**Kick-off: jet-shaped foam quadcopter**

Toy retailers are asking for a first radio-controlled flyer that looks like a stealth jet but hovers, so that a beginner can fly it indoors. We will build a jet-shaped foam quadcopter to go with our present 2.4 GHz handset. Plan on 200,000 a year.

What it must do:

- Fit, ready to fly, in a box insert 280 mm wide, 260 mm long and 50 mm high.
- Weigh no more than 55 g in flight, so that it does no harm when it hits someone.
- Run on one 3.7 V lithium cell. At half charge, full throttle must lift at least 1.4 times the flying weight.
- Hover for at least 4 minutes, and answer the handset at 25 m.
- Hold its height when the stick is released.
- Let a child change the battery without tools, and never connect it the wrong way round. It charges off the craft on our USB lead, whose plug is fixed: type BT2.0, two 1 mm pins at 2.2 mm, for a keyed nose of 5 x 2.8 mm.
- Keep every blade inside the airframe's outline, seen from above.
- Stay safe with a jammed rotor, and have an off switch that stops all four.
- Show by lights which end is the front. No wire may be in view from above.
- Fly in rooms and sheltered gardens at 0 to 40 °C, and survive a fall of 1 m onto a hard floor.

We are a toy moulder with a hand-assembly line. Our tools open and shut in a straight line, without slides, and our presses do not fill plastic sections thinner than 0.6 mm, tapered edges aside. The assembly benches take one size of screw per product.

**Design reasoning**

### What hovering asks for

At the 55 g limit, 1.4 times the weight is 77 g of thrust, or 19 g from each rotor. I aim for 20 g each at half charge and a craft of about 45 g. That gives 80 / 45 = 1.8.

In hover each rotor then lifts 11.3 g. The hard loads are not in flight: a fall of 1 m brings 0.045 x 9.81 x 1 = 0.44 J to whatever meets the floor first.

### Four holes in a jet

A jet is narrow in front and wide behind, and the rotors must lie inside that outline. The electronics need a middle about 39 x 49 mm between the ducts. I put the rotors in a plus, at x ±45 and y ±50 mm, which is 67 mm from one to the next. The front and rear ones go through the fuselage and the side ones through the wing.

| Choice | Taken | Rejected, and why |
|---|---|---|
| Rotor layout | Plus; 32 mm from a side rotor's axis to the leading edge | X at the same spacing: even with the body grown to 260 mm long, the edge lies 25 mm from a front axis, and duct and wall take all of that |
| Propeller | 40 mm | 30 mm: ideal hover power goes with 1/diameter, so a third more; at the 55 g limit the estimated 5.8 minutes fall to 5.8 / (55/45)^1.5 / 1.33 = 3.2 |
| Motor winding | 0.85 ohm | 2.4 ohm: at the same 3.4 V, speed settles at about 0.71 of the full value and thrust at 0.51, so 4 x 10.2 = 41 g, less than the craft weighs |
| Battery place | Under the middle | Under the canopy, 96 mm ahead: 7.9 g x 96 / 50 / 2 = 7.6 g more on the front rotor, 18.9 g of its 20 g |
| Motor support | Hidden plastic frame | Motors set in the foam: soft foam cannot hold a 7 mm can upright by a press fit |

The plus has its price: pitch and roll are each steered by two rotors, not four.

The ducts are 44 mm at the throat, so the blade tips clear them by a little over 2 mm. The wing is thinner than the fuselage, so the side propellers turn at 26.8 mm above the floor and the other two at 33.3 mm. Foam rims carry the ducts up to 29.3 and 35.8 mm, about 1 mm above the blades' highest edges. With only the wing and the deck round them, the blades would in places turn 2 to 5 mm above the foam, where a finger can reach them from the side.

### Foam for shape, a frame for load

The body is a 3 mm shell, hollow from below. Its plan, less the ducts, is about 201 cm², so a flat skin would be 60 cm³. Slopes, ribs, duct walls and their rims bring it to roughly 112 cm³, or 7 g at 60 g/l. In foam of 150 g/l it would gain about 10 g. The craft would then weigh the full 55 g and lift an estimated 80 / 55 = 1.45 times that, which is too close to call; so heavy a foam must first be proved on a weighed sample.

The frame is a tray, open below, with four arms and a motor cup on each. An arm is an inverted channel with 1.05 mm walls, at least 4 mm deep, that also hides the leads. Thrust hardly loads it: 0.2 N x 26 mm = 5 N·mm at the root, under 1 MPa. Knocks decide its depth.

Four posts rise from the tray through the foam. The top plate seats on them, and its bosses squeeze 3.6 mm of foam to 2.8 mm. The clamp force therefore comes from the foam and not from how hard someone turns the screw. Two foam studs fill the tray's cut rear corners, so the body fits one way only.

Three foam skids stand on the floor. The side motor caps hang 2.5 mm above it and the battery's runners 4 mm. In a hard landing the skids give first, the side arms bend 1.5 mm, and then the runners take the blow.

### Thrust from a 7 mm motor

Each propeller is pressed straight onto the 0.8 mm shaft of a 7 x 16 mm coreless motor wound for 17,000 rpm/V.

| Per rotor | Needed | Available |
|---|---|---|
| Full throttle, 34,000 rpm | 0.85 mN·m, 1.6 A | 1.6 mN·m at the 3 A limit |
| Voltage | 34,000 / 17,000 + 1.6 x 0.85 = 3.4 V | 3.7 V cell, less the drop in cell, plug, leads and transistor at 6.4 A, still to be measured |

The motor's own bushes carry the shaft. The cup's upper lip takes the thrust, and four crush ribs hold the can. A soft cap closes the cup and centres the motor's lower end.

In hover a motor draws 0.9 A at 2.3 V, which is 0.55 A from the cell, or 2.2 A for four. With idle losses and the board I count 2.5 A. A 300 mAh cell used to 80 % then lasts 5.8 minutes.

### A battery that goes in one way

Full throttle draws 4 x 1.6 = 6.4 A, and 7.8 A with one rotor jammed. That calls for a 30C cell (9 A) with 10 A protection. An ordinary cell of the same capacity must never be substituted.

The cell sits in a welded case with the keyed socket that suits our USB lead. The same plug hangs from the flight board. Pushing the module home makes the connection, and two side latches hold it; a pinch frees them. The case is necked at the rear. A reversed module stops 6 mm short, before its socket can reach a pin.

### Board, leads and lamps

One level board at the middle of the rotors holds the controller, receiver, motion sensor and barometer. An open-cell pad keeps the propellers' wash off the barometer. The aerial is a quarter-wave wire.

Each motor has its own transistor and shunt, so the controller can hold it to 3 A and stop all four after 0.2 s at that limit. But a rotor that jams at hover voltage averages only 2.3 / 0.85 = 2.7 A, so this stop may never trip. The firmware must also compare each current with the throttle given, which is not provided yet. Stalled without a limit, a motor would draw 3.7 / 0.85 = 4.4 A.

The slide switch feeds only the lamps and the regulator for the controller, receiver and sensors. With it off, resistors hold the motor transistors shut.

Motor leads end in two-pole plugs and lamp leads in three-pole ones. A lamp's plug is too wide for a motor's socket, and a motor's plug in a lamp's socket closes no circuit, because the middle pole there is dead. The lamps shine into the ducts: green in front, blue at the sides, red behind.

### What each piece is made of

| Piece | Material | Process | What that asks of the shape |
|---|---|---|---|
| Body | EPP foam | Steam-fused beads | 1.5° draft, parted at the wing's underside |
| Frame | PP, impact grade | Injection moulding | All openings run up or down; parting follows the arms' lower edges |
| Lower cover, battery tub and lid | PP, impact grade | Injection moulding | 0.8 mm walls; tongues in the tool form the latches |
| Top plate | ABS | Injection moulding | Crowned like the deck |
| Propellers, two hands | PA6 | Injection moulding | Blades 0.6 mm or more, edges 0.2 mm |
| Motor cap | TPE | Injection moulding | Soft enough to press in |
| Switch slider | Acetal | Injection moulding | Slides on PP |
| Flight board | FR4, 0.8 mm | Etched, placed, reflowed | One-way hole pattern |
| Barometer pad | Open-cell foam | Die cut | Plain square |

At 200,000 a year every plastic piece earns its own tool. Motors, lamps, cell, switch, connectors and screws are bought.

### Building it and opening it again

1. Press the motors and caps into the frame from below, and push the lamps out through the tray's wall.
2. Screw in the board, plug in the leads, set the slider on the switch and screw on the cover.
3. Lower the body over the frame, and screw on the top plate.
4. Press on the propellers, with each motor backed up.
5. Weld the battery case and push the module in.

All ten screws are 1.4 x 4 mm. The 40 mm propellers pass the 44 mm ducts, so a torn body lifts off after four screws.

### Against the brief

| Target | Verdict |
|---|---|
| 280 x 260 x 50 mm | Met: 246 x 235 x 45 mm |
| 55 g | Met by estimate: 45 g |
| Thrust 1.4 times weight | To be tested; estimate 1.8 |
| 4 minutes of hover | To be tested; estimate 5.8 |
| 25 m range, height hold | To be tested |
| Battery without tools, one way | Met |
| Fits the USB lead | To be tested on a sample before tools are cut; drawn to its sizes |
| Blades inside the outline | Met: they reach 20 mm from their axes, the outline at least 31 mm |
| Jammed rotor | Not shown at part throttle, until the firmware catches currents under 3 A; at full throttle to be tested with sound transistors; not met if one fails closed |
| Off switch | Met with sound transistors; not met if one fails closed |
| Lights, no wire in view | Met |
| 0 to 40 °C, 1 m fall | To be tested |
| No slides, 0.6 mm sections, one screw | Met |

Weak spots, all still open:

- A sideways blow of about 8 N on top of a motor cup may bend an arm for good; that is an estimate. If the 1 m fall does it too, the arms need thicker walls than 1.05 mm.
- There is no second stop circuit behind the switch: a motor transistor that fails closed keeps its rotor live, and if that rotor jams, 4.4 A overheats the motor in its plastic cup without tripping the 10 A protection. Before release the motors must get a cut-off that opens with the switch and also, without the firmware, when a rotor stays jammed. Still to be worked out are its trip current and delay, since a hot winding draws less than 4.4 A, and its resistance, since full throttle leaves only 0.3 V for it and all the other drops. The model below lacks this cut-off.

design.py (build123d, millimetres) builds the pieces and their assembly, and ends with product, the parts list, where each made piece names the folder of its shop programs. Part 1 of 2:

FILE: design.py
import functools
import math

from build123d import *


# The nose points to -y and the left wing to +x; the origin lies on the floor under the middle of the rotors.
ROTOR_X, ROTOR_Y = 45, 50
DUCT_D = 44
DRAFT, FINE_DRAFT, FOAM_DRAFT = 1, 0.6, 1.5
WALL, INSIDE_R = 0.8, 0.3  # of the PP pieces
PLAY, LOOSE = 0.1, 0.3  # gaps on each side between moulded pieces
BEYOND = 300  # size of a tool body that reaches past the whole craft

# Foam body
WING_Z, WING_T = 19.5, 5
WING_TOP = WING_Z + WING_T
BODY_TOP, HOLLOW_Z = 45.5, 7.5  # above the body, and below its duct walls
SHELL, DUCT_WALL = 3, 3.3  # hollow from below, so that it also flies in a foam of 150 g/l
RIM_T, RIM_RISE = 3, 2.5  # the ducts' rims stand so far above the middle of the propellers, out of a finger's way
WING_PLAN = [(0, -144.5), (24.5, -104), (36, -59), (123.5, 43), (113.5, 53.5), (73.5, 53.5), (31.5, 92), (19, 86.5), (15.5, 87.7), (0, 82.3)]
WING_CORNER_R, WING_EDGE_R, WING_EDGE_END = 1.5, 0.7, 66
CHIN_Y, CHIN_RISE = -106, 1.8  # the underside rises to the point of the nose
BACK_ROWS = [  # y, height of the spine, then (x, z) outward from it; the last point lies in the wing or beyond its edge
    (-146, 22.3, (0.4, 22.2), (0.9, 22.1), (1.5, 21.9), (2.1, 21.6), (2.7, 21.3), (3.3, 21), (3.9, 20.7), (4.5, 20.4)),
    (-130, 30, (0.9, 29.6), (2.3, 28.7), (3.9, 27.5), (5.5, 26.3), (7, 25.1), (8.4, 24), (9.8, 22.9), (11.2, 21.8)),
    (-116, 35.8, (1.8, 35.3), (4.6, 34.1), (7.8, 32.1), (10.8, 29.6), (13.4, 27.2), (15.6, 25.2), (17.6, 23.6), (19.6, 22.1)),
    (-104, 39.9, (3.2, 39.5), (7, 38), (11, 35.1), (14.5, 31.5), (18, 28.2), (21.3, 25.8), (24.3, 24.1), (27, 22.7)),
    (-88, 44, (4, 43.4), (8, 41.5), (12, 38.1), (16, 33.1), (20.5, 28.7), (24.7, 26), (28.5, 24.3), (32, 23.1)),
    (-72, 44.2, (4, 43.5), (8, 41.4), (12, 37.7), (17, 32.2), (22.5, 28.3), (27.7, 26.1), (32.6, 24.6), (37, 23.5)),
    (-58, 40.5, (4.5, 39.7), (9, 37.3), (15, 32.7), (21, 29.5), (27, 27.8), (32, 26.2), (36.5, 24.8), (41, 23.7)),
    (-45, 35.2, (6, 34.8), (12, 33.3), (20, 31.7), (28, 31.7), (34, 29.9), (38.5, 26.7), (42.5, 24.8), (47, 24)),
    (-30, 35, (6, 34.8), (12, 34.2), (20, 34.2), (29, 35.1), (37, 31.7), (42.5, 27.2), (47, 24.9), (52, 24)),
    (-15, 35, (6, 34.8), (12, 34.4), (20, 36.7), (30, 36.9), (39, 32.7), (45.5, 27.4), (50.5, 24.9), (56, 24)),
    (0, 35, (6, 34.8), (12, 34.5), (20, 38), (31, 38.5), (42, 34.1), (49.5, 27.8), (55, 24.9), (61, 24)),
    (20, 35, (6, 34.8), (12, 34.5), (20, 38.1), (32, 38.6), (44, 34.1), (52, 27.8), (58, 24.9), (64, 24)),
    (45, 35, (6, 34.8), (12, 34.7), (20, 37.9), (32, 38.3), (44, 33.9), (52, 27.8), (58, 24.9), (64, 24)),
    (62, 30, (6, 30.3), (12, 32.9), (20, 36.7), (32, 37.4), (44, 33.1), (52, 27.6), (58, 24.9), (64, 24)),
    (72, 28.4, (6, 28.6), (12, 31.5), (20, 35.5), (32, 36), (44, 32.3), (52, 27.5), (58, 24.9), (64, 24)),
    (90, 28.1, (6, 28.1), (12, 29.2), (20, 31.3), (32, 32.5), (44, 30.5), (52, 27.3), (58, 24.9), (64, 24)),
]
LOFT_SECTIONS = 30
WING_ROOT_Y = -66  # ahead of this the nose runs right out to the edge
# The saw teeth in which the engine humps and the tail deck end
BACK_PLAN = [(0, -150), (70, -150), (70, 96), (50.7, 96), (49.8, 58), (42, 55.5), (36, 65.5), (28, 58.5), (21, 66), (13.5, 96), (0, 96)]
CANOPY = [(0, -116.5), (11, -106), (12, -85), (0, -76)]
CANOPY_Z, CANOPY_RISE = 30.5, 0.5
BELLY_ROWS = [  # how far the duct walls reach down: y, half width of the keel, half width at the wing, z of the keel
    (-78, 13.5, 24, 15.5), (-62, 17, 28, 13), (-45, 22, 30, 12.5), (-31, 15, 30, 9.5), (-24, 15, 30, 9.5), (-18, 22, 30, 12.5),
    (30, 22, 30, 12.5), (58, 17, 27, 16), (77, 6.5, 20, 16.3)]
SKID_TOP, SKID_R = WING_Z + 2, 3
NOSE_SKID = [(-117, SKID_TOP), (-116.5, 13), (-101.5, 0), (-96, 0), (-91, SKID_TOP)]  # y, z
MAIN_SKID = [(23.5, SKID_TOP), (23.8, 13.5), (34, 0), (40, 0), (45, SKID_TOP)]
NOSE_SKID_T, MAIN_SKID_T, MAIN_SKID_X = 3.5, 6.5, 51
FOAM_GAP, FOAM_SQUEEZE, FOAM_PAD_D = 0.15, 0.8, 9
KEY_AT, KEY_D, KEY_DEPTH = (18, 23), 7, 5  # two studs fill the tray's cut rear corners, so the body fits one way only

# Screws: thread-forming, one size throughout
SCREW_D, SCREW_L, SCREW_HEAD_D, SCREW_HEAD_H = 1.4, 4, 2.7, 1.16
PILOT_D, CLEAR_D, BOSS_D = 1.1, 1.7, 3.2
LEAD_IN = 0.3

# Top plate, crowned across like the deck
PLATE_W, PLATE_L, PLATE_T, PLATE_R, PLATE_EDGE_R = 22, 48, 1, 1, 0.3
PLATE_Z, CROWN_R = 34.7, 68  # its underside at the middle
PLATE_WINDOW_W, PLATE_WINDOW_L, PLATE_WINDOW_R = 13, 31, 2.5
POST_PITCH = (16.8, 42.8)
HEAD_SINK_D = 2.9
POST_D, POST_TOP, POST_SOCKET, HEAD_SEAT = 3, 32.8, 0.8, 1
PLATE_BOSS_D, PLATE_BOSS_Z = 4.9, POST_TOP - POST_SOCKET

# Frame: a tray that is open below, four arms and four motor cups
TRAY_W, TRAY_L, TRAY_R, TRAY_CUT = 38.6, 48.6, 3, 8  # its rear corners are cut off
TRAY_PLAN = [(TRAY_W / 2, -TRAY_L / 2), (TRAY_W / 2, TRAY_L / 2 - TRAY_CUT), (TRAY_W / 2 - TRAY_CUT, TRAY_L / 2)]
TRAY_Z, TRAY_TOP = 17, 29.2
CEILING = TRAY_TOP - WALL
TRAY_WINDOW = (24, 33, 6)
ARM_W, ARM_TOP, ARM_WALL = 5.3, 22.5, 1.05  # the width is that at the floor
CHANNEL_W = ARM_W - 2 * ARM_WALL
ROOT_W, ROOT_L, CHEEK_L = 6.9, 8, 6  # an arm flares at its root, and its walls rise beside the lamp
ROOT_RIB_L = 3  # the walls run on inside the tray
COVER_BOSS_AT, COVER_BOSS_D = (2.2, 4.1), 3.5  # in from an arm's root, and aside: the cover ties the roots together
COVER_CORE_D, COVER_PILOT_L = 2, 4.5
GUSSET_L = 7.2
CLIP_FROM_ROTOR, CLIP_H = 8.6, 2  # a slotted rib in each arm pinches the motor's leads
SIDE_ARM_BACK = [(29, ARM_TOP), (34.5, 17)]  # distance from the middle, z
SIDE_ARM_BELLY = [(28, TRAY_Z), (32, 13)]
END_ARM_BACK = [(40, ARM_TOP)]
END_ARM_BELLY = [(32, TRAY_Z), (42, 18.5)]  # to bear a knock in PP
SIDE_CUP_Z, END_CUP_Z = 3.4, 9.9  # the lower ends stay clear of the floor
CUP_D, CUP_H, CUP_EDGE = 9.7, 18.9, 0.3
CUP_BORE, CUP_GRIP, CUP_SEAT = 6.9, 3, 18.2  # press fit for a 7 mm can
GRIP_RIB_BORE, GRIP_RIB_W, GRIP_RIB_Z = 6.8, 1.2, 2  # four crush ribs carry the fit down the drafted bore
COLLAR_D, COLLAR_H, COLLAR_HOLE = 7.4, 0.7, 4.2
CUP_SLOT_W, CUP_SLOT_H = 3, 13.5
LEAD_NOTCH_H = 3
CAP_T, CAP_EDGE_R, CAP_PLUG_D, CAP_BORE = 0.9, 0.6, 7.7, 4.6

# Motor: coreless 7 x 16, with the low-resistance winding that 40 mm propellers need
MOTOR_D, MOTOR_L, MOTOR_NOSE_D, MOTOR_NOSE_H = 7, 16, 2.5, 0.5
MOTOR_RECESS_D, MOTOR_RECESS = 6, 0.4
SHAFT_D, SHAFT_OUT = 0.8, 7

# Propeller, about the middle of its ball
HUB_D, NECK_D, NECK_L = 6.4, 5, 3.3
HUB_ABOVE_CUP = 23.4
PROP_BORE, PROP_BORE_BAND = 0.75, 0.03  # plus or minus, so that every hub grips its shaft
BLADE_ROWS = [  # radius, leading edge, trailing edge, blade angle, thickness; 0.6 nylon is the least that fills
    (2, 0.9, -1.6, 32, 1), (4, 1.5, -2.9, 31, 0.85), (6.5, 1.9, -4, 28, 0.7), (9.5, 2.2, -4.4, 24, 0.65),
    (13, 2.4, -3.8, 19, 0.6), (16.5, 2.4, -2.4, 15.5, 0.6), (19.8, 2.1, -0.7, 13, 0.6)]
BLADE_CAMBER, BLADE_EDGE = 0.05, 0.2
AEROFOIL = [(0, 0), (0.1, 0.55), (0.25, 0.92), (0.55, 1), (0.8, 0.97), (0.93, 0.7), (1, 0)]  # from the trailing edge: share of the chord, fullness

# Lamps: T-1 (3 mm) LEDs with leads, pushed out through the tray's wall into a cradle on the arm
LED_D, LED_H, LED_FLANGE_D, LED_FLANGE_H, LED_LEG, LED_PITCH = 3, 5.3, 3.8, 1, 2, 2.54
LED_Z, LED_GRIP = 24.3, 2.9  # its seat is narrower than the lamp
LED_SEAT = 0.7  # from the outside of the tray in to the back of the flange
FLANGE_GROOVE = LED_FLANGE_D + 2 * PLAY
CHEEK_TOP = LED_Z + FLANGE_GROOVE / 2 + WALL
SHUT_DRAFT = 3

# Flight board, parts downward; its cut corners and uneven holes let it in one way only
BOARD_W, BOARD_L, BOARD_T, BOARD_CORNER, BOARD_CUT = 34, 39, 0.8, 1, 3
BOARD_FACE = 24.9
BOARD_BACK = BOARD_FACE + BOARD_T
NOTCH_DEPTH, NOTCH_FROM, NOTCH_TO = 2.2, -6.6, 3.8  # round the roots of the side arms
BOARD_PLAN = [(BOARD_W / 2, -BOARD_L / 2), (BOARD_W / 2, NOTCH_FROM), (BOARD_W / 2 - NOTCH_DEPTH, NOTCH_FROM), (BOARD_W / 2 - NOTCH_DEPTH, NOTCH_TO),
              (BOARD_W / 2, NOTCH_TO), (BOARD_W / 2, BOARD_L / 2 - BOARD_CUT), (BOARD_W / 2 - BOARD_CUT, BOARD_L / 2)]
BOARD_SCREWS = [(14, 14.5), (-14.5, -17)]
BOARD_PEGS = [(10.5, -17.4), (-14.5, 14.5)]
PEG_D, PEG_HOLE = 1.2, 1.5
SOCKET_W, SOCKET_L, SOCKET_H, SOCKET_MOUTH = 4.2, 4.5, 1.55, 2.5  # Pico-EZmate with two poles, 1.2 mm pitch: the plug is pressed in from above
SOCKET_PITCH, SOCKET_WALL, SOCKET_FLOOR = 1.2, 0.5, 0.3
PLUG_W, PLUG_L, PLUG_KEY = 3.2, 3.9, 0.8
MOTOR_POLES, LAMP_POLES = 2, 3  # minus is the first pole and plus the last; a lamp's middle pole is dead, so a swapped plug closes no circuit
MOTOR_SOCKET_IN = 10.5  # from the tray's wall
SIDE_LAMP_SOCKET, END_LAMP_SOCKET = (5.8, 7.7), (8, 9.8)  # in from the tray's wall, and aside from the arm
SWITCH_AT = (15, -13.5)
SWITCH_L, SWITCH_W, SWITCH_H, SWITCH_PITCH, SWITCH_HOLE = 8.5, 3.7, 3.5, 2.5, 0.9
LEVER_L, LEVER_W, LEVER_H, SWITCH_TRAVEL = 2, 1.5, 4, 2
BAROMETER_AT = (-7.5, 6)
PAD_W, PAD_T, PAD_R = 5, 3, 0.5
AERIAL_AT = (-15.3, -8.4)
AERIAL_HOLE, AERIAL_RUN = 0.5, 12
WIRE_D, MOTOR_WIRE_D, POWER_WIRE_D = 0.5, 0.7, 1.1  # AWG 32, 28 and 22 with thin sleeves

# Switch slider: it runs between the cover and the switch, and its knob stands out beside the battery
SLIDER_L, SLIDER_X, SLIDER_FIN_L = 12.4, (-1.7, 3), 8
KNOB_L, KNOB_W, KNOB_OUT, KNOB_Z = 3.6, 2, 1.5, 6.5
KNOB_GROOVE, KNOB_GROOVE_PITCH = 0.6, 1.3

# Battery connector: BT2.0, keyed by two cut corners. The USB lead that holds the charger has the same plug
POWER_AT, POWER_TURN = (5.3, 16), 90
POWER_PITCH, POWER_PIN, POWER_HOLE, POWER_KEY = 2.2, 1, 1.1, 0.9
NOSE_L, NOSE_W, NOSE_H = 5, 2.8, 5.2
SOCKET_BASE_L, SOCKET_BASE_W, SOCKET_BASE_H = 6.2, 4, 2.5
SOLDER_CUP_D, SOLDER_CUP_L = 1.4, 2.5
SHROUD_L, SHROUD_W = 6.6, 4.4

# Battery module; its neck lets it into the bay one way only
CELL_T, CELL_W, CELL_L, CELL_BOARD_L, CELL_Y = 7, 20, 31.5, 4.5, -3.4  # size 702030, high-rate
CUSHION_W, CUSHION_L, CUSHION_T = 10, 20, 1.3  # the lid squeezes it to 0.9, which is also room for the cell to swell
CELL_STOP_L, CELL_STOP_H = 12, 1.1
PACK_W, PACK_L, PACK_R, PACK_NECK_W, PACK_SHOULDER = 22.6, 40.2, 1.2, 17.2, 13.9
PACK_PLAN = [(PACK_W / 2, -PACK_L / 2), (PACK_W / 2, PACK_SHOULDER), (PACK_NECK_W / 2, PACK_SHOULDER), (PACK_NECK_W / 2, PACK_L / 2)]
PACK_Z, PACK_RIM = 6.5, 15.2
PACK_FLOOR, PACK_TOP = PACK_Z + WALL, PACK_RIM + WALL
PACK_GAP, PACK_LEAD_IN = 0.2, 0.5
LID_LIP_T, LID_LIP_H = 0.7, 0.7  # shear joint of the ultrasonic weld, drawn as welded
WELD_STOCK, WELD_H = 0.12, 0.4  # as moulded, the root of the lip stands so much wider on each side; the weld melts it away
SOCKET_SEAT = PACK_RIM - SOCKET_BASE_H
RUNNER_Z, RUNNER_Y = 4, -9  # in a hard landing the runners meet the floor before the side arms are bent far
LATCH_T, LATCH_GAP, LATCH_Z = 1.5, 1.5, 4.4
LATCH_ROOT, LATCH_TIP, LATCH_WEB = 11.2, -5.5, 1.5  # y of root and tip
LATCH_X = PACK_W / 2 + LATCH_GAP
BARB_W, BARB_OUT, BARB_RAMP, LATCH_SWING = 3, 0.8, 2, 4.8
BARB_Z = TRAY_Z + PLAY
GRIP_W, GRIP_STEPS, GRIP_STEP_H, GRIP_STEP_OUT = 7.5, 3, 1.6, 0.3  # ridges that the fingers pull on
GRIP_Y = LATCH_TIP + BARB_W + 2 * LOOSE + GRIP_W / 2

# Lower cover
COVER_Z = TRAY_Z - WALL
BAY_Z, BAY_WALL, BAY_LEAD_IN = 9.7, 1.3, 0.7  # four corners guide the battery
BAY_FRONT, BAY_REAR = (6.3, -14.5), (6.3, 15.8)  # x and y at which their walls end
BAY_WINDOW, BAY_WINDOW_Y = (18, 27, 3), -3
BARB_ROOM, APRON_W = 0.5, 6.5
LIP_L, LIP_H, LIP_DRAFT = 5, 1.2, 5
LIP_AT = (-7, 10)  # along the ends and along the sides
VENT_AT, VENT_W, VENT_L = [(15, 8), (-15, 8), (-15.5, -14)], 2.5, 11

# Arms: direction from the middle, reach, place of the tray's wall, z of the cup's end, upper and lower line
SIDE_ARM = dict(reach=ROTOR_X, root=TRAY_W / 2, cup_z=SIDE_CUP_Z, back=SIDE_ARM_BACK, belly=SIDE_ARM_BELLY)
END_ARM = dict(reach=ROTOR_Y, root=TRAY_L / 2, cup_z=END_CUP_Z, back=END_ARM_BACK, belly=END_ARM_BELLY)
ARMS = {"front": (-90, END_ARM), "left": (0, SIDE_ARM), "rear": (90, END_ARM), "right": (180, SIDE_ARM)}
LAMP_SIDE = {"front": -1, "left": 1, "rear": 1, "right": -1}  # of the arm, on which its lamp is plugged in; the cover's screw is on the other

ON_FLOOR = (Align.CENTER, Align.CENTER, Align.MIN)
HANGING = (Align.CENTER, Align.CENTER, Align.MAX)


def lean(height, angle=DRAFT):
    return height * math.tan(math.radians(angle))


def both_sides(half):
    """A closed outline from its left half."""
    return [*half, *[(-x, y) for x, y in reversed(half) if x]]


def block(width, length, z0, z1, draft=DRAFT, radius=0, at=(0, 0)):
    """A block of that size at z0 which narrows toward z1."""
    with BuildPart() as part:
        with BuildSketch(Plane.XY.offset(z0)):
            with Locations(at):
                RectangleRounded(width, length, radius) if radius else Rectangle(width, length)
        extrude(amount=z1 - z0, taper=draft)
    return part.part


def walled(half, radius, inset, z0, z1, draft):
    """A block that narrows toward z1; at z0 it lies so far inside an outline, which is given by its left half."""
    with BuildPart() as part:
        with BuildSketch(Plane.XY.offset(z0)) as plan:
            Polygon(*both_sides(half), align=None)
            fillet(plan.vertices(), radius)
            if inset:
                offset(amount=-inset)
        extrude(amount=z1 - z0, taper=draft)
    return part.part


def pocket(half, radius, z0, z1, draft):
    """The room of a shell that is open at z0, with round inside corners at its floor z1."""
    with BuildPart() as part:
        add(walled(half, radius, WALL, z0, z1, draft))
        fillet(part.edges().filter_by_position(Axis.Z, z1 - 0.01, z1 + 0.01), INSIDE_R)
    return part.part


def pin(d, z0, z1, draft=DRAFT):
    """A round boss or core pin of that diameter at z0 which narrows toward z1."""
    with BuildPart() as part:
        with BuildSketch(Plane.XY.offset(z0)):
            Circle(d / 2)
        extrude(amount=z1 - z0, taper=draft)
    return part.part


def prism(outline, z0, z1, draft):
    with BuildPart() as part:
        with BuildSketch(Plane.XY.offset(z0)):
            Polygon(*outline, align=None)
        extrude(amount=z1 - z0, dir=(0, 0, 1), taper=draft)
    return part.part


def across(profile, width, plane=Plane.XZ):
    """A side profile, drawn out to both sides of its plane."""
    with BuildPart() as part:
        with BuildSketch(plane):
            Polygon(*profile, align=None)
        extrude(amount=width / 2, both=True)
    return part.part


def turned(profile):
    """An (r, z) profile turned about z."""
    with BuildPart() as part:
        with BuildSketch(Plane.XZ):
            Polygon(*profile, align=None)
        revolve(axis=Axis.Z)
    return part.part


def pair(shape):
    """A feature of the left side and its twin on the right."""
    return [shape, shape.mirror(Plane.YZ)]


def pilot(z0, z1):
    """The hole for a screw that enters at z0, with its lead-in."""
    r, way, slant = PILOT_D / 2, math.copysign(1, z1 - z0), lean(abs(z1 - z0) / 2)
    return turned([(0, z0), (r + slant + LEAD_IN / 2, z0), (r + slant, z0 + way * LEAD_IN), (r - slant, z1), (0, z1)])


def faired(rows, count):
    """Rows at even steps, on curves that pass through the given ones and never overshoot them."""
    steps = [b[0] - a[0] for a, b in zip(rows, rows[1:])]
    rates = [[(v - u) / h for u, v in zip(a, b)] for a, b, h in zip(rows, rows[1:], steps)]
    slopes = [rates[0], *([2 * p * q / (p + q) if p * q > 0 else 0 for p, q in zip(a, b)] for a, b in zip(rates, rates[1:])), rates[-1]]
    out = []
    for i in range(count):
        s, k = i * sum(steps) / (count - 1), 0
        while k < len(steps) - 1 and s > steps[k]:
            s, k = s - steps[k], k + 1
        t, h = s / steps[k], steps[k]
        out.append([(1 + 2 * t) * (1 - t) ** 2 * a + t * (1 - t) ** 2 * h * p + t * t * (3 - 2 * t) * b + t * t * (t - 1) * h * q
                    for a, b, p, q in zip(rows[k], rows[k + 1], slopes[k], slopes[k + 1])])
    return out


# ---------------------------------------------------------------- foam body

@functools.cache
def back(wall=0, base=WING_Z - 1):
    """Nose, canopy hump, engine humps and tail deck as one faired loft; with a wall, the room under that skin."""
    rows = [(y, 0, top, *(v for point in points for v in point)) for y, top, *points in BACK_ROWS]
    grid = []
    for y, *values in faired(rows, LOFT_SECTIONS):
        left = [Vector(x, y, z) for x, z in zip(values[::2], values[1::2])]
        grid.append([*(Vector(-p.X, y, p.Z) for p in left[:0:-1]), *left])

    def under(i, k):
        step = lambda line, n: line[min(n + 1, len(line) - 1)] - line[max(n - 1, 0)]
        normal = step(grid[i], k).cross(step([row[k] for row in grid], i)).normalized()
        return grid[i][k] - Vector(0, 0, wall / normal.Z)

    sections = []
    for i, row in enumerate(grid):
        points = [under(i, k) for k in range(len(row))]
        crown = Edge.make_spline(points, parameters=list(range(len(points))))
        panels = [crown.trim(a, b) for a, b in zip(points[::2], points[2::2])]
        corners = [points[-1], Vector(points[-1].X, row[0].Y, base), Vector(points[0].X, row[0].Y, base), points[0]]
        sections.append(Wire([*panels, *(Edge.make_line(a, b) for a, b in zip(corners, corners[1:]))]))
    return Solid.make_loft(sections)


def wing_outline():
    """The plan of the wing, drawn up through the whole body with the foam's draft."""
    with BuildPart() as part:
        with BuildSketch(Plane.XY.offset(WING_Z)) as plan:
            Polygon(*both_sides(WING_PLAN), align=None)
            fillet(plan.vertices(), WING_CORNER_R)
        extrude(amount=BODY_TOP - WING_Z, dir=(0, 0, 1), taper=FOAM_DRAFT)
    return part.part


def skids(top=SKID_TOP):
    """The three skids; above the underside of the wing they run on as ribs."""
    made = []
    for profile, x, thick in ((NOSE_SKID, 0, NOSE_SKID_T), (MAIN_SKID, MAIN_SKID_X, MAIN_SKID_T), (MAIN_SKID, -MAIN_SKID_X, MAIN_SKID_T)):
        flare = lean(BODY_TOP - SKID_TOP, FOAM_DRAFT)
        with BuildPart() as part:
            with BuildSketch(Plane.YZ) as side:
                Polygon(*profile, (profile[-1][0] + flare, BODY_TOP), (profile[0][0] - flare, BODY_TOP), align=None)
                fillet(side.vertices().filter_by_position(Axis.Y, -1, WING_Z), SKID_R)
            extrude(amount=thick, both=True)
            add(block(thick, BEYOND, 0, top, -FOAM_DRAFT), mode=Mode.INTERSECT)
        made.append(Pos(x, 0) * part.part)
    return made


def chin():
    nose = WING_PLAN[0][1]
    return across([(CHIN_Y, WING_Z), (nose, WING_Z + CHIN_RISE), (nose, WING_Z)], 2 * DUCT_D, Plane.YZ)


def ducts():
    """The four ducts, narrowest at the underside of the wing."""
    r = DUCT_D / 2
    duct = turned([(0, -1), (r + lean(WING_Z + 1, FOAM_DRAFT), -1), (r, WING_Z), (r + lean(BODY_TOP - WING_Z, FOAM_DRAFT), BODY_TOP), (0, BODY_TOP)])
    return [Rot(0, 0, angle) * Pos(arm["reach"], 0) * duct for angle, arm in ARMS.values()]


def rims():
    """Discs that the ducts are cut through; they carry the duct walls up past the blades wherever the back is lower."""
    made, foot = [], WING_TOP - 1
    for angle, arm in ARMS.values():
        top = arm["cup_z"] + HUB_ABOVE_CUP + RIM_RISE
        r = DUCT_D / 2 + RIM_T + lean(2 * top - WING_Z - foot, FOAM_DRAFT)
        made.append(Rot(0, 0, angle) * Pos(arm["reach"], 0) * pin(2 * r, foot, top, FOAM_DRAFT))
    return made


def crown(top):
    """All that lies under the crown of the deck, with its middle at that height."""
    with BuildPart() as part:
        with BuildSketch(Plane.XZ):
            with Locations((0, PLATE_Z - CROWN_R)):
                Circle(CROWN_R + top - PLATE_Z)
        extrude(amount=PLATE_L, both=True)
    return part.part


def inside_plan(half):
    """What lies one wall inside an outline, drawn up with the foam's draft."""
    with BuildPart() as part:
        with BuildSketch(Plane.XY.offset(HOLLOW_Z)):
            Polygon(*both_sides(half), align=None)
            offset(amount=lean(TRAY_Z - HOLLOW_Z, FOAM_DRAFT) - SHELL, kind=Kind.INTERSECTION)
        extrude(amount=BODY_TOP - HOLLOW_Z, dir=(0, 0, 1), taper=FOAM_DRAFT)
    return part.part


@functools.cache
def hollow():
    """The room under the skin. It leaves a rim, the duct walls, the ribs of the skids, and four pads and two studs for the tray."""
    with BuildPart() as room:
        with Locations((0, WING_ROOT_Y, 0)):
            Box(BEYOND, BEYOND, WING_TOP - SHELL, align=(Align.CENTER, Align.MIN, Align.MIN))
        add(back(SHELL, 1) & inside_plan(BACK_PLAN))
        add(inside_plan(WING_PLAN), mode=Mode.INTERSECT)
        ring = pin(DUCT_D + 2 * (DUCT_WALL - lean(WING_Z, FOAM_DRAFT)), 0, BODY_TOP, -FOAM_DRAFT)
        add([Rot(0, 0, angle) * Pos(arm["reach"], 0) * ring for angle, arm in ARMS.values()], mode=Mode.SUBTRACT)
        add(skids(BODY_TOP), mode=Mode.SUBTRACT)
        add(block(PLATE_W + 2 * SHELL, PLATE_L + 2 * SHELL, TRAY_TOP, BODY_TOP, -FOAM_DRAFT) - crown(PLATE_Z - SHELL - PLAY), mode=Mode.SUBTRACT)
        with Locations((0, KEY_AT[1])), GridLocations(2 * KEY_AT[0], 0, 2, 1):
            add(pin(KEY_D, TRAY_TOP - KEY_DEPTH, BODY_TOP, -FOAM_DRAFT), mode=Mode.SUBTRACT)
        with GridLocations(*POST_PITCH, 2, 2):
            add(pin(FOAM_PAD_D, TRAY_TOP, BODY_TOP, -FOAM_DRAFT), mode=Mode.SUBTRACT)
    return room.part


def frame_ways():
    """The slots for the arms in the duct walls, and the holes for the posts."""
    with BuildPart() as room:
        slot = ROOT_W + 2 * FOAM_GAP
        add(block(2 * ROTOR_X, slot, HOLLOW_Z, CHEEK_TOP + FOAM_GAP))
        add(block(slot, 2 * ROTOR_Y, HOLLOW_Z, CHEEK_TOP + FOAM_GAP))
        with GridLocations(*POST_PITCH, 2, 2):
            add(pin(POST_D + 4 * FOAM_GAP, CHEEK_TOP, PLATE_BOSS_Z + FOAM_SQUEEZE))
    return room.part


def make_body():
    with BuildPart() as body:
        # flat wing and sculpted back, trimmed to the plan
        with Locations((0, WING_ROOT_Y, WING_Z - 2)):
            Box(BEYOND, BEYOND, WING_T + 2, align=(Align.CENTER, Align.MIN, Align.MIN))
        add(back() & prism(both_sides(BACK_PLAN), WING_Z - 1.5, BODY_TOP, FOAM_DRAFT))
        add(wing_outline(), mode=Mode.INTERSECT)
        # round upper edge of nose and wing
        outline = body.faces().sort_by(Axis.Z)[0].outer_wire()
        on_rim = lambda p: abs(p.Z - WING_TOP) < 1.5 and outline.distance_to((p.X, p.Y, WING_Z)) < 0.3
        fillet([e for e in body.edges() if all(on_rim(e @ t) for t in (0, 0.5, 1)) and e.center().Y < WING_EDGE_END], WING_EDGE_R)
        add(chin(), mode=Mode.SUBTRACT)
        # canopy, rims of the ducts, belly, hollow underside and skids
        add(back().moved(Pos(0, 0, CANOPY_RISE)) & prism(both_sides(CANOPY), CANOPY_Z, BODY_TOP, FOAM_DRAFT))
        add(rims())
        for y, keel, chine, z in BELLY_ROWS:
            with BuildSketch(Plane.XZ.offset(-y)):
                Polygon((-keel, z), (keel, z), (chine, WING_Z + 1), (-chine, WING_Z + 1), align=None)
        loft(ruled=True)
        add(hollow(), mode=Mode.SUBTRACT)
        add(skids())
        add(ducts(), mode=Mode.SUBTRACT)
        # seat of the top plate, whose bosses squeeze the foam against the tray
        add(block(PLATE_W + 2 * FOAM_GAP, PLATE_L + 2 * FOAM_GAP, POST_TOP, BODY_TOP, -FOAM_DRAFT) - crown(PLATE_Z), mode=Mode.SUBTRACT)
        with GridLocations(*POST_PITCH, 2, 2):
            add(pin(PLATE_BOSS_D + FOAM_GAP, PLATE_BOSS_Z + FOAM_SQUEEZE, PLATE_Z + PLATE_T, -FOAM_DRAFT), mode=Mode.SUBTRACT)
        add(frame_ways(), mode=Mode.SUBTRACT)
    return body.part


def make_top_plate():
    top, seat = PLATE_Z + PLATE_T, POST_TOP + HEAD_SEAT
    with BuildPart() as plate:
        add(block(PLATE_W, PLATE_L, seat - LOOSE, top + PLATE_T, radius=PLATE_R))
        add(block(PLATE_WINDOW_W, PLATE_WINDOW_L, POST_TOP, top + PLATE_T, -DRAFT, PLATE_WINDOW_R), mode=Mode.SUBTRACT)
        add(crown(top), mode=Mode.INTERSECT)
        fillet(plate.faces().sort_by(Axis.Z)[-1].edges(), PLATE_EDGE_R)
        add(crown(PLATE_Z), mode=Mode.SUBTRACT)
        with GridLocations(*POST_PITCH, 2, 2):
            add(pin(PLATE_BOSS_D, PLATE_Z - PLAY, PLATE_BOSS_Z))
            socket = POST_D / 2 + PLAY
            add(turned([(0, PLATE_BOSS_Z), (socket + LEAD_IN / 2, PLATE_BOSS_Z), (socket, PLATE_BOSS_Z + LEAD_IN), (socket, POST_TOP), (0, POST_TOP)]), mode=Mode.SUBTRACT)
        with Locations((0, 0, top)), GridLocations(*POST_PITCH, 2, 2):
            CounterBoreHole(CLEAR_D / 2, HEAD_SINK_D / 2, top - seat)
    return plate.part


# ---------------------------------------------------------------- frame

def arm_underline(reach, root, cup_z, back, belly):
    """The lower edge of an arm, from the tray's rim to the foot of its gusset."""
    knee = belly[-1][1]
    return [(root - WALL, TRAY_Z), *belly, (reach - GUSSET_L, knee), (reach - GUSSET_L + lean(knee - cup_z, 3), cup_z)]


def shoulder(root, z):
    """The face that a lamp's flange stops on; the two halves of the mould shut on it."""
    return root - LED_SEAT + LED_FLANGE_H + PLAY + lean(LED_Z - z, SHUT_DRAFT)


def arm_outside(reach, root, cup_z, back, belly):
    cheeks = [(root + CHEEK_L, ARM_TOP), (root + ARM_WALL, CHEEK_TOP), (root - WALL, CHEEK_TOP)]
    flank = [(0, ROOT_W / 2), (root + ARM_WALL, ROOT_W / 2), (root + ROOT_L, ARM_W / 2), (2 * reach, ARM_W / 2)]
    with BuildPart() as arm:
        add(across([*arm_underline(reach, root, cup_z, back, belly), (reach, cup_z), (reach, back[-1][1]), *back[::-1], *cheeks], 2 * ARM_W))
        add(prism([*((u, -v) for u, v in flank), *flank[::-1]], 0, TRAY_TOP, FINE_DRAFT), mode=Mode.INTERSECT)
        with Locations((reach, 0, cup_z)):
            r = CUP_D / 2 - lean(CUP_H)
            add(turned([(0, 0), (CUP_D / 2, 0), (r, CUP_H - CUP_EDGE), (r - CUP_EDGE, CUP_H), (COLLAR_D / 2, CUP_H),
                        (COLLAR_D / 2 - lean(COLLAR_H, 5), CUP_H + COLLAR_H), (0, CUP_H + COLLAR_H)]))
    return arm.part


def arm_room(reach, root, cup_z, back, belly):
    """Wire channel, groove for the lamp's flange, motor bore and the slots that let the cup spring."""
    roof = [(u - ARM_WALL / 2, z - ARM_WALL) for u, z in back]
    inner, arch = root - ROOT_RIB_L - WALL, LED_Z + FLANGE_GROOVE / 2
    with BuildPart() as room:
        add(across([(inner, 0), (reach, 0), (reach, roof[-1][1]), *roof[::-1], (inner, ARM_TOP - ARM_WALL)], 2 * ARM_W))
        add(block(3 * reach, CHANNEL_W, 0, TRAY_TOP, FINE_DRAFT), mode=Mode.INTERSECT)
        groove = across([(inner, TRAY_Z), (shoulder(root, TRAY_Z), TRAY_Z), (shoulder(root, arch), arch), (inner, arch)], 2 * ARM_W)
        add(groove & block(3 * reach, FLANGE_GROOVE, arch, TRAY_Z, -FINE_DRAFT))
        clip, clip_z = (reach - CLIP_FROM_ROTOR, 0), roof[-1][1] - CLIP_H
        add(block(WALL, ARM_W, clip_z, ARM_TOP, -DRAFT, at=clip) - block(3 * WALL, 2 * MOTOR_WIRE_D, clip_z, ARM_TOP, at=clip), mode=Mode.SUBTRACT)
        with Locations((reach, 0)):
            add(pin(CUP_D - 4 * PLAY, cup_z + LEAD_NOTCH_H, TRAY_TOP, -DRAFT), mode=Mode.SUBTRACT)
        with Locations((reach, 0, cup_z)):
            r = CUP_BORE / 2
            mouth = r + lean(CUP_SEAT - CUP_GRIP)
            add(turned([(0, 0), (mouth + LEAD_IN / 2, 0), (mouth, LEAD_IN), (r, CUP_SEAT - CUP_GRIP), (r, CUP_SEAT), (0, CUP_SEAT)]))
            add(block(CUP_SLOT_W, CUP_D + 2, 0, CUP_SLOT_H))
            crest = GRIP_RIB_BORE / 2
            foot = crest + lean(CUP_SEAT - GRIP_RIB_Z - 1, FINE_DRAFT)
            rib = across([(mouth, GRIP_RIB_Z), (foot, GRIP_RIB_Z + 1), (crest, CUP_SEAT), (mouth, CUP_SEAT)], GRIP_RIB_W)
            with PolarLocations(0, 4, 45):
                add(rib, mode=Mode.SUBTRACT)
    return room.part


def lamp_cradle(root):
    """The seat between an arm's cheeks, open above, so that the arm's roof runs on unbroken under the lamp."""
    r, flare = LED_GRIP / 2, lean(TRAY_TOP - LED_Z)
    with BuildPart() as cradle:
        with BuildSketch(Plane.YZ.offset(root - WALL)):
            with BuildLine():
                ThreePointArc((-r, LED_Z), (0, LED_Z - r), (r, LED_Z))
                Polyline((r, LED_Z), (r + flare, TRAY_TOP), (-r - flare, TRAY_TOP), (-r, LED_Z))
            make_face()
        extrude(amount=ROOT_L, dir=(1, 0, 0))
        add(across([(0, TRAY_Z), (shoulder(root, TRAY_Z), TRAY_Z), (shoulder(root, TRAY_TOP), TRAY_TOP), (0, TRAY_TOP)], 2 * ARM_W), mode=Mode.SUBTRACT)
    return cradle.part


def cover_screws():
    """One beside the root of each arm; they fit one way only."""
    inward, aside = COVER_BOSS_AT
    return [Pos((Rot(0, 0, angle) * Pos(arm["root"] - inward, -LAMP_SIDE[name] * aside)).position) for name, (angle, arm) in ARMS.items()]


@functools.cache
def frame_outside():
    with BuildPart() as shape:
        add(walled(TRAY_PLAN, TRAY_R, 0, TRAY_Z, TRAY_TOP, DRAFT))
        for angle, arm in ARMS.values():
            add(arm_outside(**arm), rotation=(0, 0, angle))
    return shape.part


def frame_top_openings():
    """What is cored from above: the window in the roof, the cover's bosses, the lamps' cradles and the cups' collars."""
    width, length, radius = TRAY_WINDOW
    cores = [block(width, length, CEILING, TRAY_TOP, 0, radius)]
    cores += [at * pin(COVER_CORE_D, TRAY_Z + COVER_PILOT_L, TRAY_TOP, -DRAFT) for at in cover_screws()]
    cores += [Rot(0, 0, angle) * lamp_cradle(arm["root"]) for angle, arm in ARMS.values()]
    cores += [Rot(0, 0, angle) * Pos(arm["reach"], 0, arm["cup_z"]) * pin(COLLAR_HOLE, CUP_SEAT, CUP_H + COLLAR_H, -DRAFT) for angle, arm in ARMS.values()]
    cores += [at * pilot(POST_TOP, POST_TOP - SCREW_L) for at in GridLocations(*POST_PITCH, 2, 2)]
    return cores


def make_frame():
    with BuildPart() as frame:
        add(frame_outside())
        add(pocket(TRAY_PLAN, TRAY_R, TRAY_Z, CEILING, DRAFT), mode=Mode.SUBTRACT)
        with Locations(*cover_screws()):
            add(pin(COVER_BOSS_D, TRAY_Z, CEILING, -FINE_DRAFT))
            add(pilot(TRAY_Z, TRAY_Z + COVER_PILOT_L), mode=Mode.SUBTRACT)
        for angle, arm in ARMS.values():
            # two ribs carry the arm's walls up to the roof
            length = ROOT_RIB_L - WALL / 2
            for side in (1, -1):
                rib = (arm["root"] - ROOT_RIB_L + length / 2, side * (FLANGE_GROOVE + ARM_WALL + LOOSE) / 2)
                add(block(length, ARM_WALL, TRAY_Z, CEILING, -FINE_DRAFT, at=rib), rotation=(0, 0, angle))
            add(arm_room(**arm), rotation=(0, 0, angle), mode=Mode.SUBTRACT)
        with Locations(*BOARD_SCREWS, *BOARD_PEGS):
            add(pin(BOSS_D, BOARD_BACK, CEILING, -DRAFT))
        with Locations(*BOARD_SCREWS):
            add(pilot(BOARD_BACK, TRAY_TOP), mode=Mode.SUBTRACT)
        with Locations(*BOARD_PEGS):
            end = BOARD_FACE - LEAD_IN
            add(turned([(0, end), (PEG_D / 2 - LEAD_IN / 2, end), (PEG_D / 2, BOARD_FACE), (PEG_D / 2, BOARD_BACK), (0, BOARD_BACK)]))
        with GridLocations(*POST_PITCH, 2, 2):
            add(pin(POST_D, POST_TOP, TRAY_TOP, -DRAFT))
        add(frame_top_openings(), mode=Mode.SUBTRACT)
    return frame.part


def make_motor_cap():
    """Closes a cup from below and centres the motor's lower end by a spigot; the gap in its collar passes the leads."""
    r, spigot, height = CAP_PLUG_D / 2, MOTOR_RECESS_D / 2, CUP_SEAT - MOTOR_L
    with BuildPart() as cap:
        Cylinder(CUP_D / 2, CAP_T, align=HANGING)
        fillet(cap.edges().group_by(Axis.Z)[0], CAP_EDGE_R)
        add(turned([(CAP_BORE / 2, 0), (r, 0), (r, height - LEAD_IN), (r - LEAD_IN / 2, height), (spigot, height),
                    (spigot - PLAY, height + MOTOR_RECESS), (CAP_BORE / 2, height + MOTOR_RECESS)]))
        with Locations((-r, 0)):
            Box(CAP_PLUG_D, CHANNEL_W, height + MOTOR_RECESS, align=ON_FLOOR, mode=Mode.SUBTRACT)
    return cap.part


# ---------------------------------------------------------------- propellers

def blade_line(row):
    """The mean line of a blade's section, from trailing to leading edge: y, z and the depth of the blade there."""
    _, lead, trail, angle, thick = row
    line = []
    for share, fullness in AEROFOIL:
        y = trail + share * (lead - trail)
        camber, depth = 4 * BLADE_CAMBER * (lead - trail) * share * (1 - share), BLADE_EDGE + fullness * (thick - BLADE_EDGE)
        slant = math.cos(math.radians(angle))
        line.append((y, lean(y, angle) + camber / slant, depth / slant))
    return line


def propeller(hand):
    """hand 1 lifts when it turns anticlockwise, seen from above; -1 clockwise."""
    with BuildPart() as blade:
        for row in BLADE_ROWS:
            upper, lower = ([(hand * y, z + side * depth / 2) for y, z, depth in blade_line(row)] for side in (1, -1))
            with BuildSketch(Plane.YZ.offset(row[0])):
                with BuildLine():
                    Spline(*upper)
                    Line(upper[-1], lower[-1])
                    Spline(*lower[::-1])
                    Line(lower[0], upper[0])
                make_face()
        loft()
    with BuildPart() as prop:
        Sphere(HUB_D / 2, rotation=(0, 0, 90))
        add(pin(NECK_D, -NECK_L, 0, -DRAFT), rotation=(0, 0, 90))
        with PolarLocations(0, 2):
            add(blade.part)
        r, end = PROP_BORE / 2, CUP_SEAT + SHAFT_OUT - HUB_ABOVE_CUP
        add(turned([(0, -NECK_L), (r + LEAD_IN, -NECK_L), (r, LEAD_IN - NECK_L), (r, end), (0, end)]), mode=Mode.SUBTRACT)
    return prop.part


def make_propeller_a():
    return propeller(-1)


def make_propeller_b():
    return propeller(1)


# ---------------------------------------------------------------- lower cover and battery module

def keyed(length, width, corner):
    """The section of the battery connector: a rectangle with two corners cut off."""
    x, y = length / 2, width / 2
    return both_sides([(x, -y), (x, y - corner), (x - corner, y)])


POWER_IN_PLAN = Pos(*POWER_AT) * Rot(0, 0, POWER_TURN)


def bay_corner(x, y, ends):
    """A corner of the bay at x, y, with a lead-in at its foot."""
    way, foot = math.copysign(1, y), BAY_Z + 2 * BAY_LEAD_IN
    width, length = 2 * (x + PACK_GAP), 2 * (abs(y) + PACK_GAP)
    slant = lean(COVER_Z - foot, FINE_DRAFT)
    with BuildPart() as corner:
        add(block(width + 2 * BAY_WALL, length + 2 * BAY_WALL, COVER_Z, BAY_Z, FINE_DRAFT, PACK_R + BAY_WALL))
        add(block(width, length, COVER_Z, foot, -FINE_DRAFT, PACK_R), mode=Mode.SUBTRACT)
        add(block(width + 2 * slant, length + 2 * slant, foot, BAY_Z, -math.degrees(math.atan(0.5)), PACK_R + slant), mode=Mode.SUBTRACT)
        add(block(TRAY_W, TRAY_W, COVER_Z, BAY_Z, at=(ends[0] + TRAY_W / 2, ends[1] + way * TRAY_W / 2)), mode=Mode.INTERSECT)
    return corner.part


def make_lower_cover():
    with BuildPart() as cover:
        add(walled(TRAY_PLAN, TRAY_R, 0, TRAY_Z, COVER_Z, DRAFT))
        add(pair(bay_corner(PACK_W / 2, -PACK_L / 2, BAY_FRONT)))
        add(pair(bay_corner(PACK_NECK_W / 2, PACK_L / 2, BAY_REAR)))
        # an apron closes the slot in the front duct's wall, under the arm
        face, root = DUCT_D / 2 - ROTOR_Y, WALL - TRAY_L / 2
        tongue = block(APRON_W, root - face, TRAY_Z, BAY_Z, FINE_DRAFT, at=(0, (face + root) / 2))
        add(tongue - block(2 * APRON_W, 2 * (root - face), COVER_Z, BAY_Z, -FINE_DRAFT, at=(0, root + WALL + PLAY)))
        # lips that locate the cover in the tray
        inset = 2 * (WALL + PACK_GAP) + WALL
        with Locations((0, LIP_AT[1])), GridLocations(TRAY_W - inset, 0, 2, 1):
            add(block(WALL, LIP_L, TRAY_Z, TRAY_Z + LIP_H, LIP_DRAFT))
        with Locations((LIP_AT[0], 0)), GridLocations(0, TRAY_L - inset, 1, 2):
            add(block(LIP_L, WALL, TRAY_Z, TRAY_Z + LIP_H, LIP_DRAFT))
        # screw holes, a window that the battery closes, vents beside it, and the openings for the barbs, the knob and the battery plug
        inner, outer = PACK_W / 2 - PLAY, LATCH_X + LATCH_T + PLAY
        with BuildSketch(Plane.XY.offset(COVER_Z)):
            with Locations(*cover_screws()):
                Circle(CLEAR_D / 2)
            with Locations((0, BAY_WINDOW_Y)):
                RectangleRounded(*BAY_WINDOW)
            with Locations(*VENT_AT):
                SlotOverall(VENT_L, VENT_W, rotation=90)
            with Locations((0, LATCH_TIP + BARB_W / 2)), GridLocations(inner + outer, 0, 2, 1):
                RectangleRounded(outer - inner, BARB_W + 2 * BARB_ROOM, INSIDE_R)
            with Locations((SWITCH_AT[0] + KNOB_OUT, SWITCH_AT[1])):
                RectangleRounded(KNOB_W + 2 * PACK_GAP, KNOB_L + SWITCH_TRAVEL + 2 * LOOSE, INSIDE_R)
            with Locations(POWER_IN_PLAN):
                Polygon(*keyed(SHROUD_L + 2 * PACK_GAP, SHROUD_W + 2 * PACK_GAP, POWER_KEY), align=None)
        extrude(amount=WALL, mode=Mode.SUBTRACT)
    return cover.part


def make_switch_slider():
    """About the middle of the switch's lever."""
    top = BOARD_FACE - SWITCH_H - PACK_GAP
    width, length = LEVER_W + 2 * PLAY, LEVER_L + 2 * PLAY
    with BuildPart() as slider:
        add(block(SLIDER_X[1] - SLIDER_X[0], SLIDER_L, TRAY_Z, TRAY_Z + WALL, radius=WALL / 2, at=(sum(SLIDER_X) / 2, 0)))
        add(block(WALL + PLAY, SLIDER_FIN_L, TRAY_Z, top, FINE_DRAFT, at=((width + WALL + PLAY) / 2, 0)))
        add(block(width + 2 * WALL - PLAY, length + 2 * WALL, TRAY_Z, top, FINE_DRAFT))
        # socket for the lever, with its lead-in
        add(block(width, length, TRAY_Z, top, -FINE_DRAFT), mode=Mode.SUBTRACT)
        add(block(width + LEAD_IN, length + LEAD_IN, top, top - LEAD_IN, 30), mode=Mode.SUBTRACT)
        # knob, grooved at its end
        add(block(KNOB_W, KNOB_L, TRAY_Z, KNOB_Z, FINE_DRAFT, WALL / 2, at=(KNOB_OUT, 0)))
        with BuildSketch(Plane.YZ):
            with Locations((0, KNOB_Z)), GridLocations(KNOB_GROOVE_PITCH, 0, 2, 1):
                Circle(KNOB_GROOVE / 2)
        extrude(amount=KNOB_OUT + KNOB_W, mode=Mode.SUBTRACT)
    return slider.part

def latch():
    """A leaf along the left side of the tub. Its barb stands on the cover, and the fingers that press it in also pull the module out."""
    slant, outer = lean(PACK_RIM - LATCH_Z, FINE_DRAFT), LATCH_X + LATCH_T
    side, end = PACK_W / 2 - WALL / 2, LATCH_ROOT + LATCH_WEB
    with BuildPart() as leaf:
        with BuildSketch(Plane.XY.offset(PACK_RIM)) as plan:
            Polygon((LATCH_X, LATCH_TIP), (outer, LATCH_TIP), (outer, end), (side, end), (side, LATCH_ROOT), (LATCH_X, LATCH_ROOT), align=None)
            root = plan.vertices().filter_by_position(Axis.Y, 0, PACK_L).sort_by(Axis.X)
            fillet(root[-1], LATCH_T)
            fillet(root[-2], 2 * INSIDE_R)
        extrude(amount=LATCH_Z - PACK_RIM, taper=FINE_DRAFT)
        tip = BARB_Z + LEAD_IN + BARB_RAMP
        barb = across([(LATCH_X, PACK_RIM), (outer, PACK_RIM), (outer, BARB_Z), (outer + BARB_OUT, BARB_Z), (outer + BARB_OUT, BARB_Z + LEAD_IN),
                       (outer - LATCH_T / 2 + PLAY, tip), (LATCH_X + slant, tip)], 2 * PACK_L)
        add(barb & block(TRAY_W, BARB_W, PACK_RIM, tip, FINE_DRAFT, at=(0, LATCH_TIP + BARB_W / 2)))
        steps = [(LATCH_X + LATCH_T / 2, LATCH_Z)]
        for k in range(GRIP_STEPS):
            x, z = outer + (GRIP_STEPS - k) * GRIP_STEP_OUT, LATCH_Z + k * GRIP_STEP_H
            steps += [(x, z), (x - lean(GRIP_STEP_H), z + GRIP_STEP_H)]
        top = steps[-1][1]
        add(across([*steps, (outer + lean(PACK_RIM - top), top), (outer, PACK_RIM), (steps[0][0], PACK_RIM)], 2 * PACK_L) & grip_band())
    return leaf.part


def grip_band():
    """The strip of the latches that bears the ridges; the half of the mould that lies above forms them."""
    return block(TRAY_W, GRIP_W, LATCH_Z, PACK_RIM, -FINE_DRAFT, at=(0, GRIP_Y))


def make_battery_tub():
    with BuildPart() as tub:
        add(walled(PACK_PLAN, PACK_R, 0, PACK_RIM, PACK_Z, FINE_DRAFT))
        add(pair(latch()))
        # runners, which also stop the latches
        end, rise = LATCH_ROOT + LATCH_WEB - LOOSE, PACK_Z - RUNNER_Z
        side = across([(RUNNER_Y, PACK_FLOOR), (RUNNER_Y + rise, RUNNER_Z), (end - lean(rise, LIP_DRAFT), RUNNER_Z), (end, PACK_FLOOR)], TRAY_W, Plane.YZ)
        thick = WALL + 2 * PLAY
        middle = PACK_W / 2 - lean(PACK_RIM - PACK_FLOOR, FINE_DRAFT) - thick / 2
        add(pair(side & block(thick, PACK_L, PACK_FLOOR, RUNNER_Z, FINE_DRAFT, at=(middle, 0))))
        add(pocket(PACK_PLAN, PACK_R, PACK_RIM, PACK_FLOOR, FINE_DRAFT), mode=Mode.SUBTRACT)
        # stop for the shoulder of the cell
        pouch = CELL_Y + CELL_L / 2 - CELL_BOARD_L
        add(block(CELL_STOP_L, WALL, PACK_FLOOR, PACK_FLOOR + CELL_STOP_H, at=(0, pouch + LOOSE + WALL / 2)))
        # two ribs carry the ends of the socket's base, with its solder cups and their leads free between them
        left, right = POWER_AT[0] - SOCKET_BASE_W / 2 + WALL, PACK_NECK_W / 2 - WALL / 2
        front, back, rear = POWER_AT[1] - SOCKET_BASE_L / 2, POWER_AT[1] + SOCKET_BASE_L / 2 - WALL, PACK_L / 2 - WALL / 2
        add(block(right - left, WALL + PLAY, PACK_FLOOR, SOCKET_SEAT, FINE_DRAFT, at=((left + right) / 2, front + LOOSE)))
        add(block(WALL + PLAY, rear - back, PACK_FLOOR, SOCKET_SEAT, FINE_DRAFT, at=(POWER_AT[0], (back + rear) / 2)))
    return tub.part


def lid_lip(height, stock=0):
    """The lip enters the tub and is welded to it; it is broken at the socket."""
    foot = PACK_RIM - height
    lip = walled(PACK_PLAN, PACK_R, WALL - stock, PACK_RIM, foot, FINE_DRAFT) - walled(PACK_PLAN, PACK_R, WALL + LID_LIP_T, PACK_RIM, foot, 0)
    return lip - POWER_IN_PLAN * block(SOCKET_BASE_L + 4 * WALL, SOCKET_BASE_W + 4 * WALL, foot, PACK_RIM, 0)


def make_battery_lid():
    with BuildPart() as lid:
        add(walled(PACK_PLAN, PACK_R, 0, PACK_RIM, PACK_TOP, DRAFT))
        chamfer(lid.faces().sort_by(Axis.Z)[-1].edges(), PACK_LEAD_IN)
        add(lid_lip(LID_LIP_H))
        # the hole has the socket's key, so that it can't be built in turned round
        with Locations(POWER_IN_PLAN):
            add(prism(keyed(NOSE_L + 2 * PLAY, NOSE_W + 2 * PLAY, POWER_KEY), PACK_RIM, PACK_TOP, 0), mode=Mode.SUBTRACT)
    return lid.part


# ---------------------------------------------------------------- flight board

BOARD_PLACE = Location((0, 0, BOARD_BACK), (0, 180, 0))


def on_board(x, y, angle=0):
    """The place of a part that hangs under the board."""
    return Pos(x, y, BOARD_FACE) * Rot(0, 0, angle) * Rot(0, 180, 0)


def socket_places(name):
    """An arm's motor socket, which opens toward the cup, and its lamp socket, which opens toward the lamp."""
    angle, arm = ARMS[name]
    inward, aside = END_LAMP_SOCKET if arm is END_ARM else SIDE_LAMP_SOCKET
    side = LAMP_SIDE[name]
    return (Rot(0, 0, angle) * on_board(arm["root"] - MOTOR_SOCKET_IN, 0, 90),
            Rot(0, 0, angle) * on_board(arm["root"] - inward, side * aside, 90 - side * 90))


SWITCH_PLACE, POWER_PLACE = on_board(*SWITCH_AT, 90), on_board(*POWER_AT, POWER_TURN)


def in_board(place):
    """A place in the board's own coordinates."""
    return BOARD_PLACE.inverse() * place


def board_outline():
    with BuildSketch() as outline:
        Polygon(*both_sides(BOARD_PLAN), align=None)
        fillet(outline.vertices(), BOARD_CORNER)
    return outline.sketch


def make_flight_board():
    rows = [(SWITCH_PLACE, 3, SWITCH_PITCH, SWITCH_HOLE), (POWER_PLACE, 2, POWER_PITCH, POWER_HOLE), (on_board(*AERIAL_AT), 1, 0, AERIAL_HOLE)]
    rows += [(on_board(*at), 1, 0, CLEAR_D) for at in BOARD_SCREWS] + [(on_board(*at), 1, 0, PEG_HOLE) for at in BOARD_PEGS]
    with BuildPart() as board:
        extrude(board_outline(), amount=BOARD_T)
        for place, count, pitch, d in rows:
            with Locations(in_board(place) * Pos(-(count - 1) * pitch / 2, 0)), Locations(*[(k * pitch, 0) for k in range(count)]):
                Hole(d / 2, BOARD_T)
    return board.part


def make_barometer_pad():
    with BuildPart() as pad:
        with BuildSketch():
            RectangleRounded(PAD_W, PAD_W, PAD_R)
        extrude(amount=PAD_T)
    return pad.part


# ---------------------------------------------------------------- bought parts

def make_motor_can():
    with BuildPart() as can:
        Cylinder(MOTOR_D / 2, MOTOR_L, align=HANGING)
        fillet(can.edges().group_by(Axis.Z)[-1], 0.3)
        Cylinder(MOTOR_NOSE_D / 2, MOTOR_NOSE_H, align=ON_FLOOR)
        with Locations((0, 0, -MOTOR_L)):
            Cylinder(MOTOR_RECESS_D / 2, MOTOR_RECESS, align=ON_FLOOR, mode=Mode.SUBTRACT)  # the brush cap lies inside the rim
        with Locations((0, 0, MOTOR_NOSE_H)):
            Hole(SHAFT_D / 2 + 0.03, MOTOR_L - 1.5)
    return can.part


def make_motor_shaft():
    with BuildPart() as shaft:
        with Locations((0, 0, SHAFT_OUT)):
            Cylinder(SHAFT_D / 2, SHAFT_OUT + MOTOR_L - 3, align=HANGING)
        chamfer(shaft.edges().group_by(Axis.Z)[-1], 0.1)
    return shaft.part


def make_lamp():
    with BuildPart() as lamp:
        Cylinder(LED_D / 2, LED_H, align=ON_FLOOR)
        fillet(lamp.edges().group_by(Axis.Z)[-1], LED_D / 2 - 0.05)
        Cylinder(LED_FLANGE_D / 2, LED_FLANGE_H, align=ON_FLOOR)
        with GridLocations(0, LED_PITCH, 1, 2):
            Box(0.5, 0.5, LED_LEG, align=HANGING)
    return lamp.part


def lead_socket(poles):
    """The leads leave toward -y."""
    wider = (poles - 2) * SOCKET_PITCH
    with BuildPart() as socket:
        with Locations((0, SOCKET_L / 2 - SOCKET_MOUTH)):
            Box(SOCKET_W + wider, SOCKET_L, SOCKET_H, align=ON_FLOOR)
        with Locations((0, PLUG_L / 2 - SOCKET_MOUTH, SOCKET_FLOOR)):
            Box(PLUG_W + wider - 0.04, PLUG_L - 0.04, SOCKET_H, align=ON_FLOOR, mode=Mode.SUBTRACT)  # friction lock
        with Locations((0, -SOCKET_MOUTH, SOCKET_FLOOR)):
            Box(PLUG_W + wider - 0.04, PLUG_L, SOCKET_H, align=ON_FLOOR, mode=Mode.SUBTRACT)
        with Locations((0, 0, SOCKET_FLOOR)):
            Box(SOCKET_W + wider - SOCKET_WALL, PLUG_KEY + PLAY, SOCKET_H, align=ON_FLOOR, mode=Mode.SUBTRACT)
    return socket.part


def lead_plug(poles):
    wider = (poles - 2) * SOCKET_PITCH
    with BuildPart() as plug:
        with Locations((0, PLUG_L / 2 - SOCKET_MOUTH, SOCKET_FLOOR)):
            Box(PLUG_W + wider, PLUG_L, SOCKET_H - SOCKET_FLOOR, align=ON_FLOOR)
        with Locations((0, 0, SOCKET_FLOOR)):
            Box(SOCKET_W + wider - SOCKET_WALL - PLAY, PLUG_KEY, SOCKET_H - SOCKET_FLOOR, align=ON_FLOOR)  # keys, off its middle
    return plug.part


def make_lead_socket():
    return lead_socket(MOTOR_POLES)


def make_lead_plug():
    return lead_plug(MOTOR_POLES)


def make_lamp_lead_socket():
    return lead_socket(LAMP_POLES)


def make_lamp_lead_plug():
    return lead_plug(LAMP_POLES)


def make_switch_body():
    with BuildPart() as body:
        Box(SWITCH_L - 0.4, SWITCH_W - 0.4, SWITCH_H, align=ON_FLOOR)
        with Locations((0, 0, SWITCH_H)):
            Box(SWITCH_L, SWITCH_W, SWITCH_H - 0.8, align=HANGING)  # steel frame folded round the base
            Box(LEVER_L + SWITCH_TRAVEL + 0.1, LEVER_W + 0.2, 1, align=HANGING, mode=Mode.SUBTRACT)
        with GridLocations(SWITCH_PITCH, 0, 3, 1):
            Box(0.6, 0.4, 2.5, align=HANGING)
    return body.part


def make_switch_lever():
    with BuildPart() as lever:
        with Locations((-SWITCH_TRAVEL / 2, 0, SWITCH_H - 0.95)):
            Box(LEVER_L, LEVER_W, LEVER_H + 0.95, align=ON_FLOOR)
    return lever.part
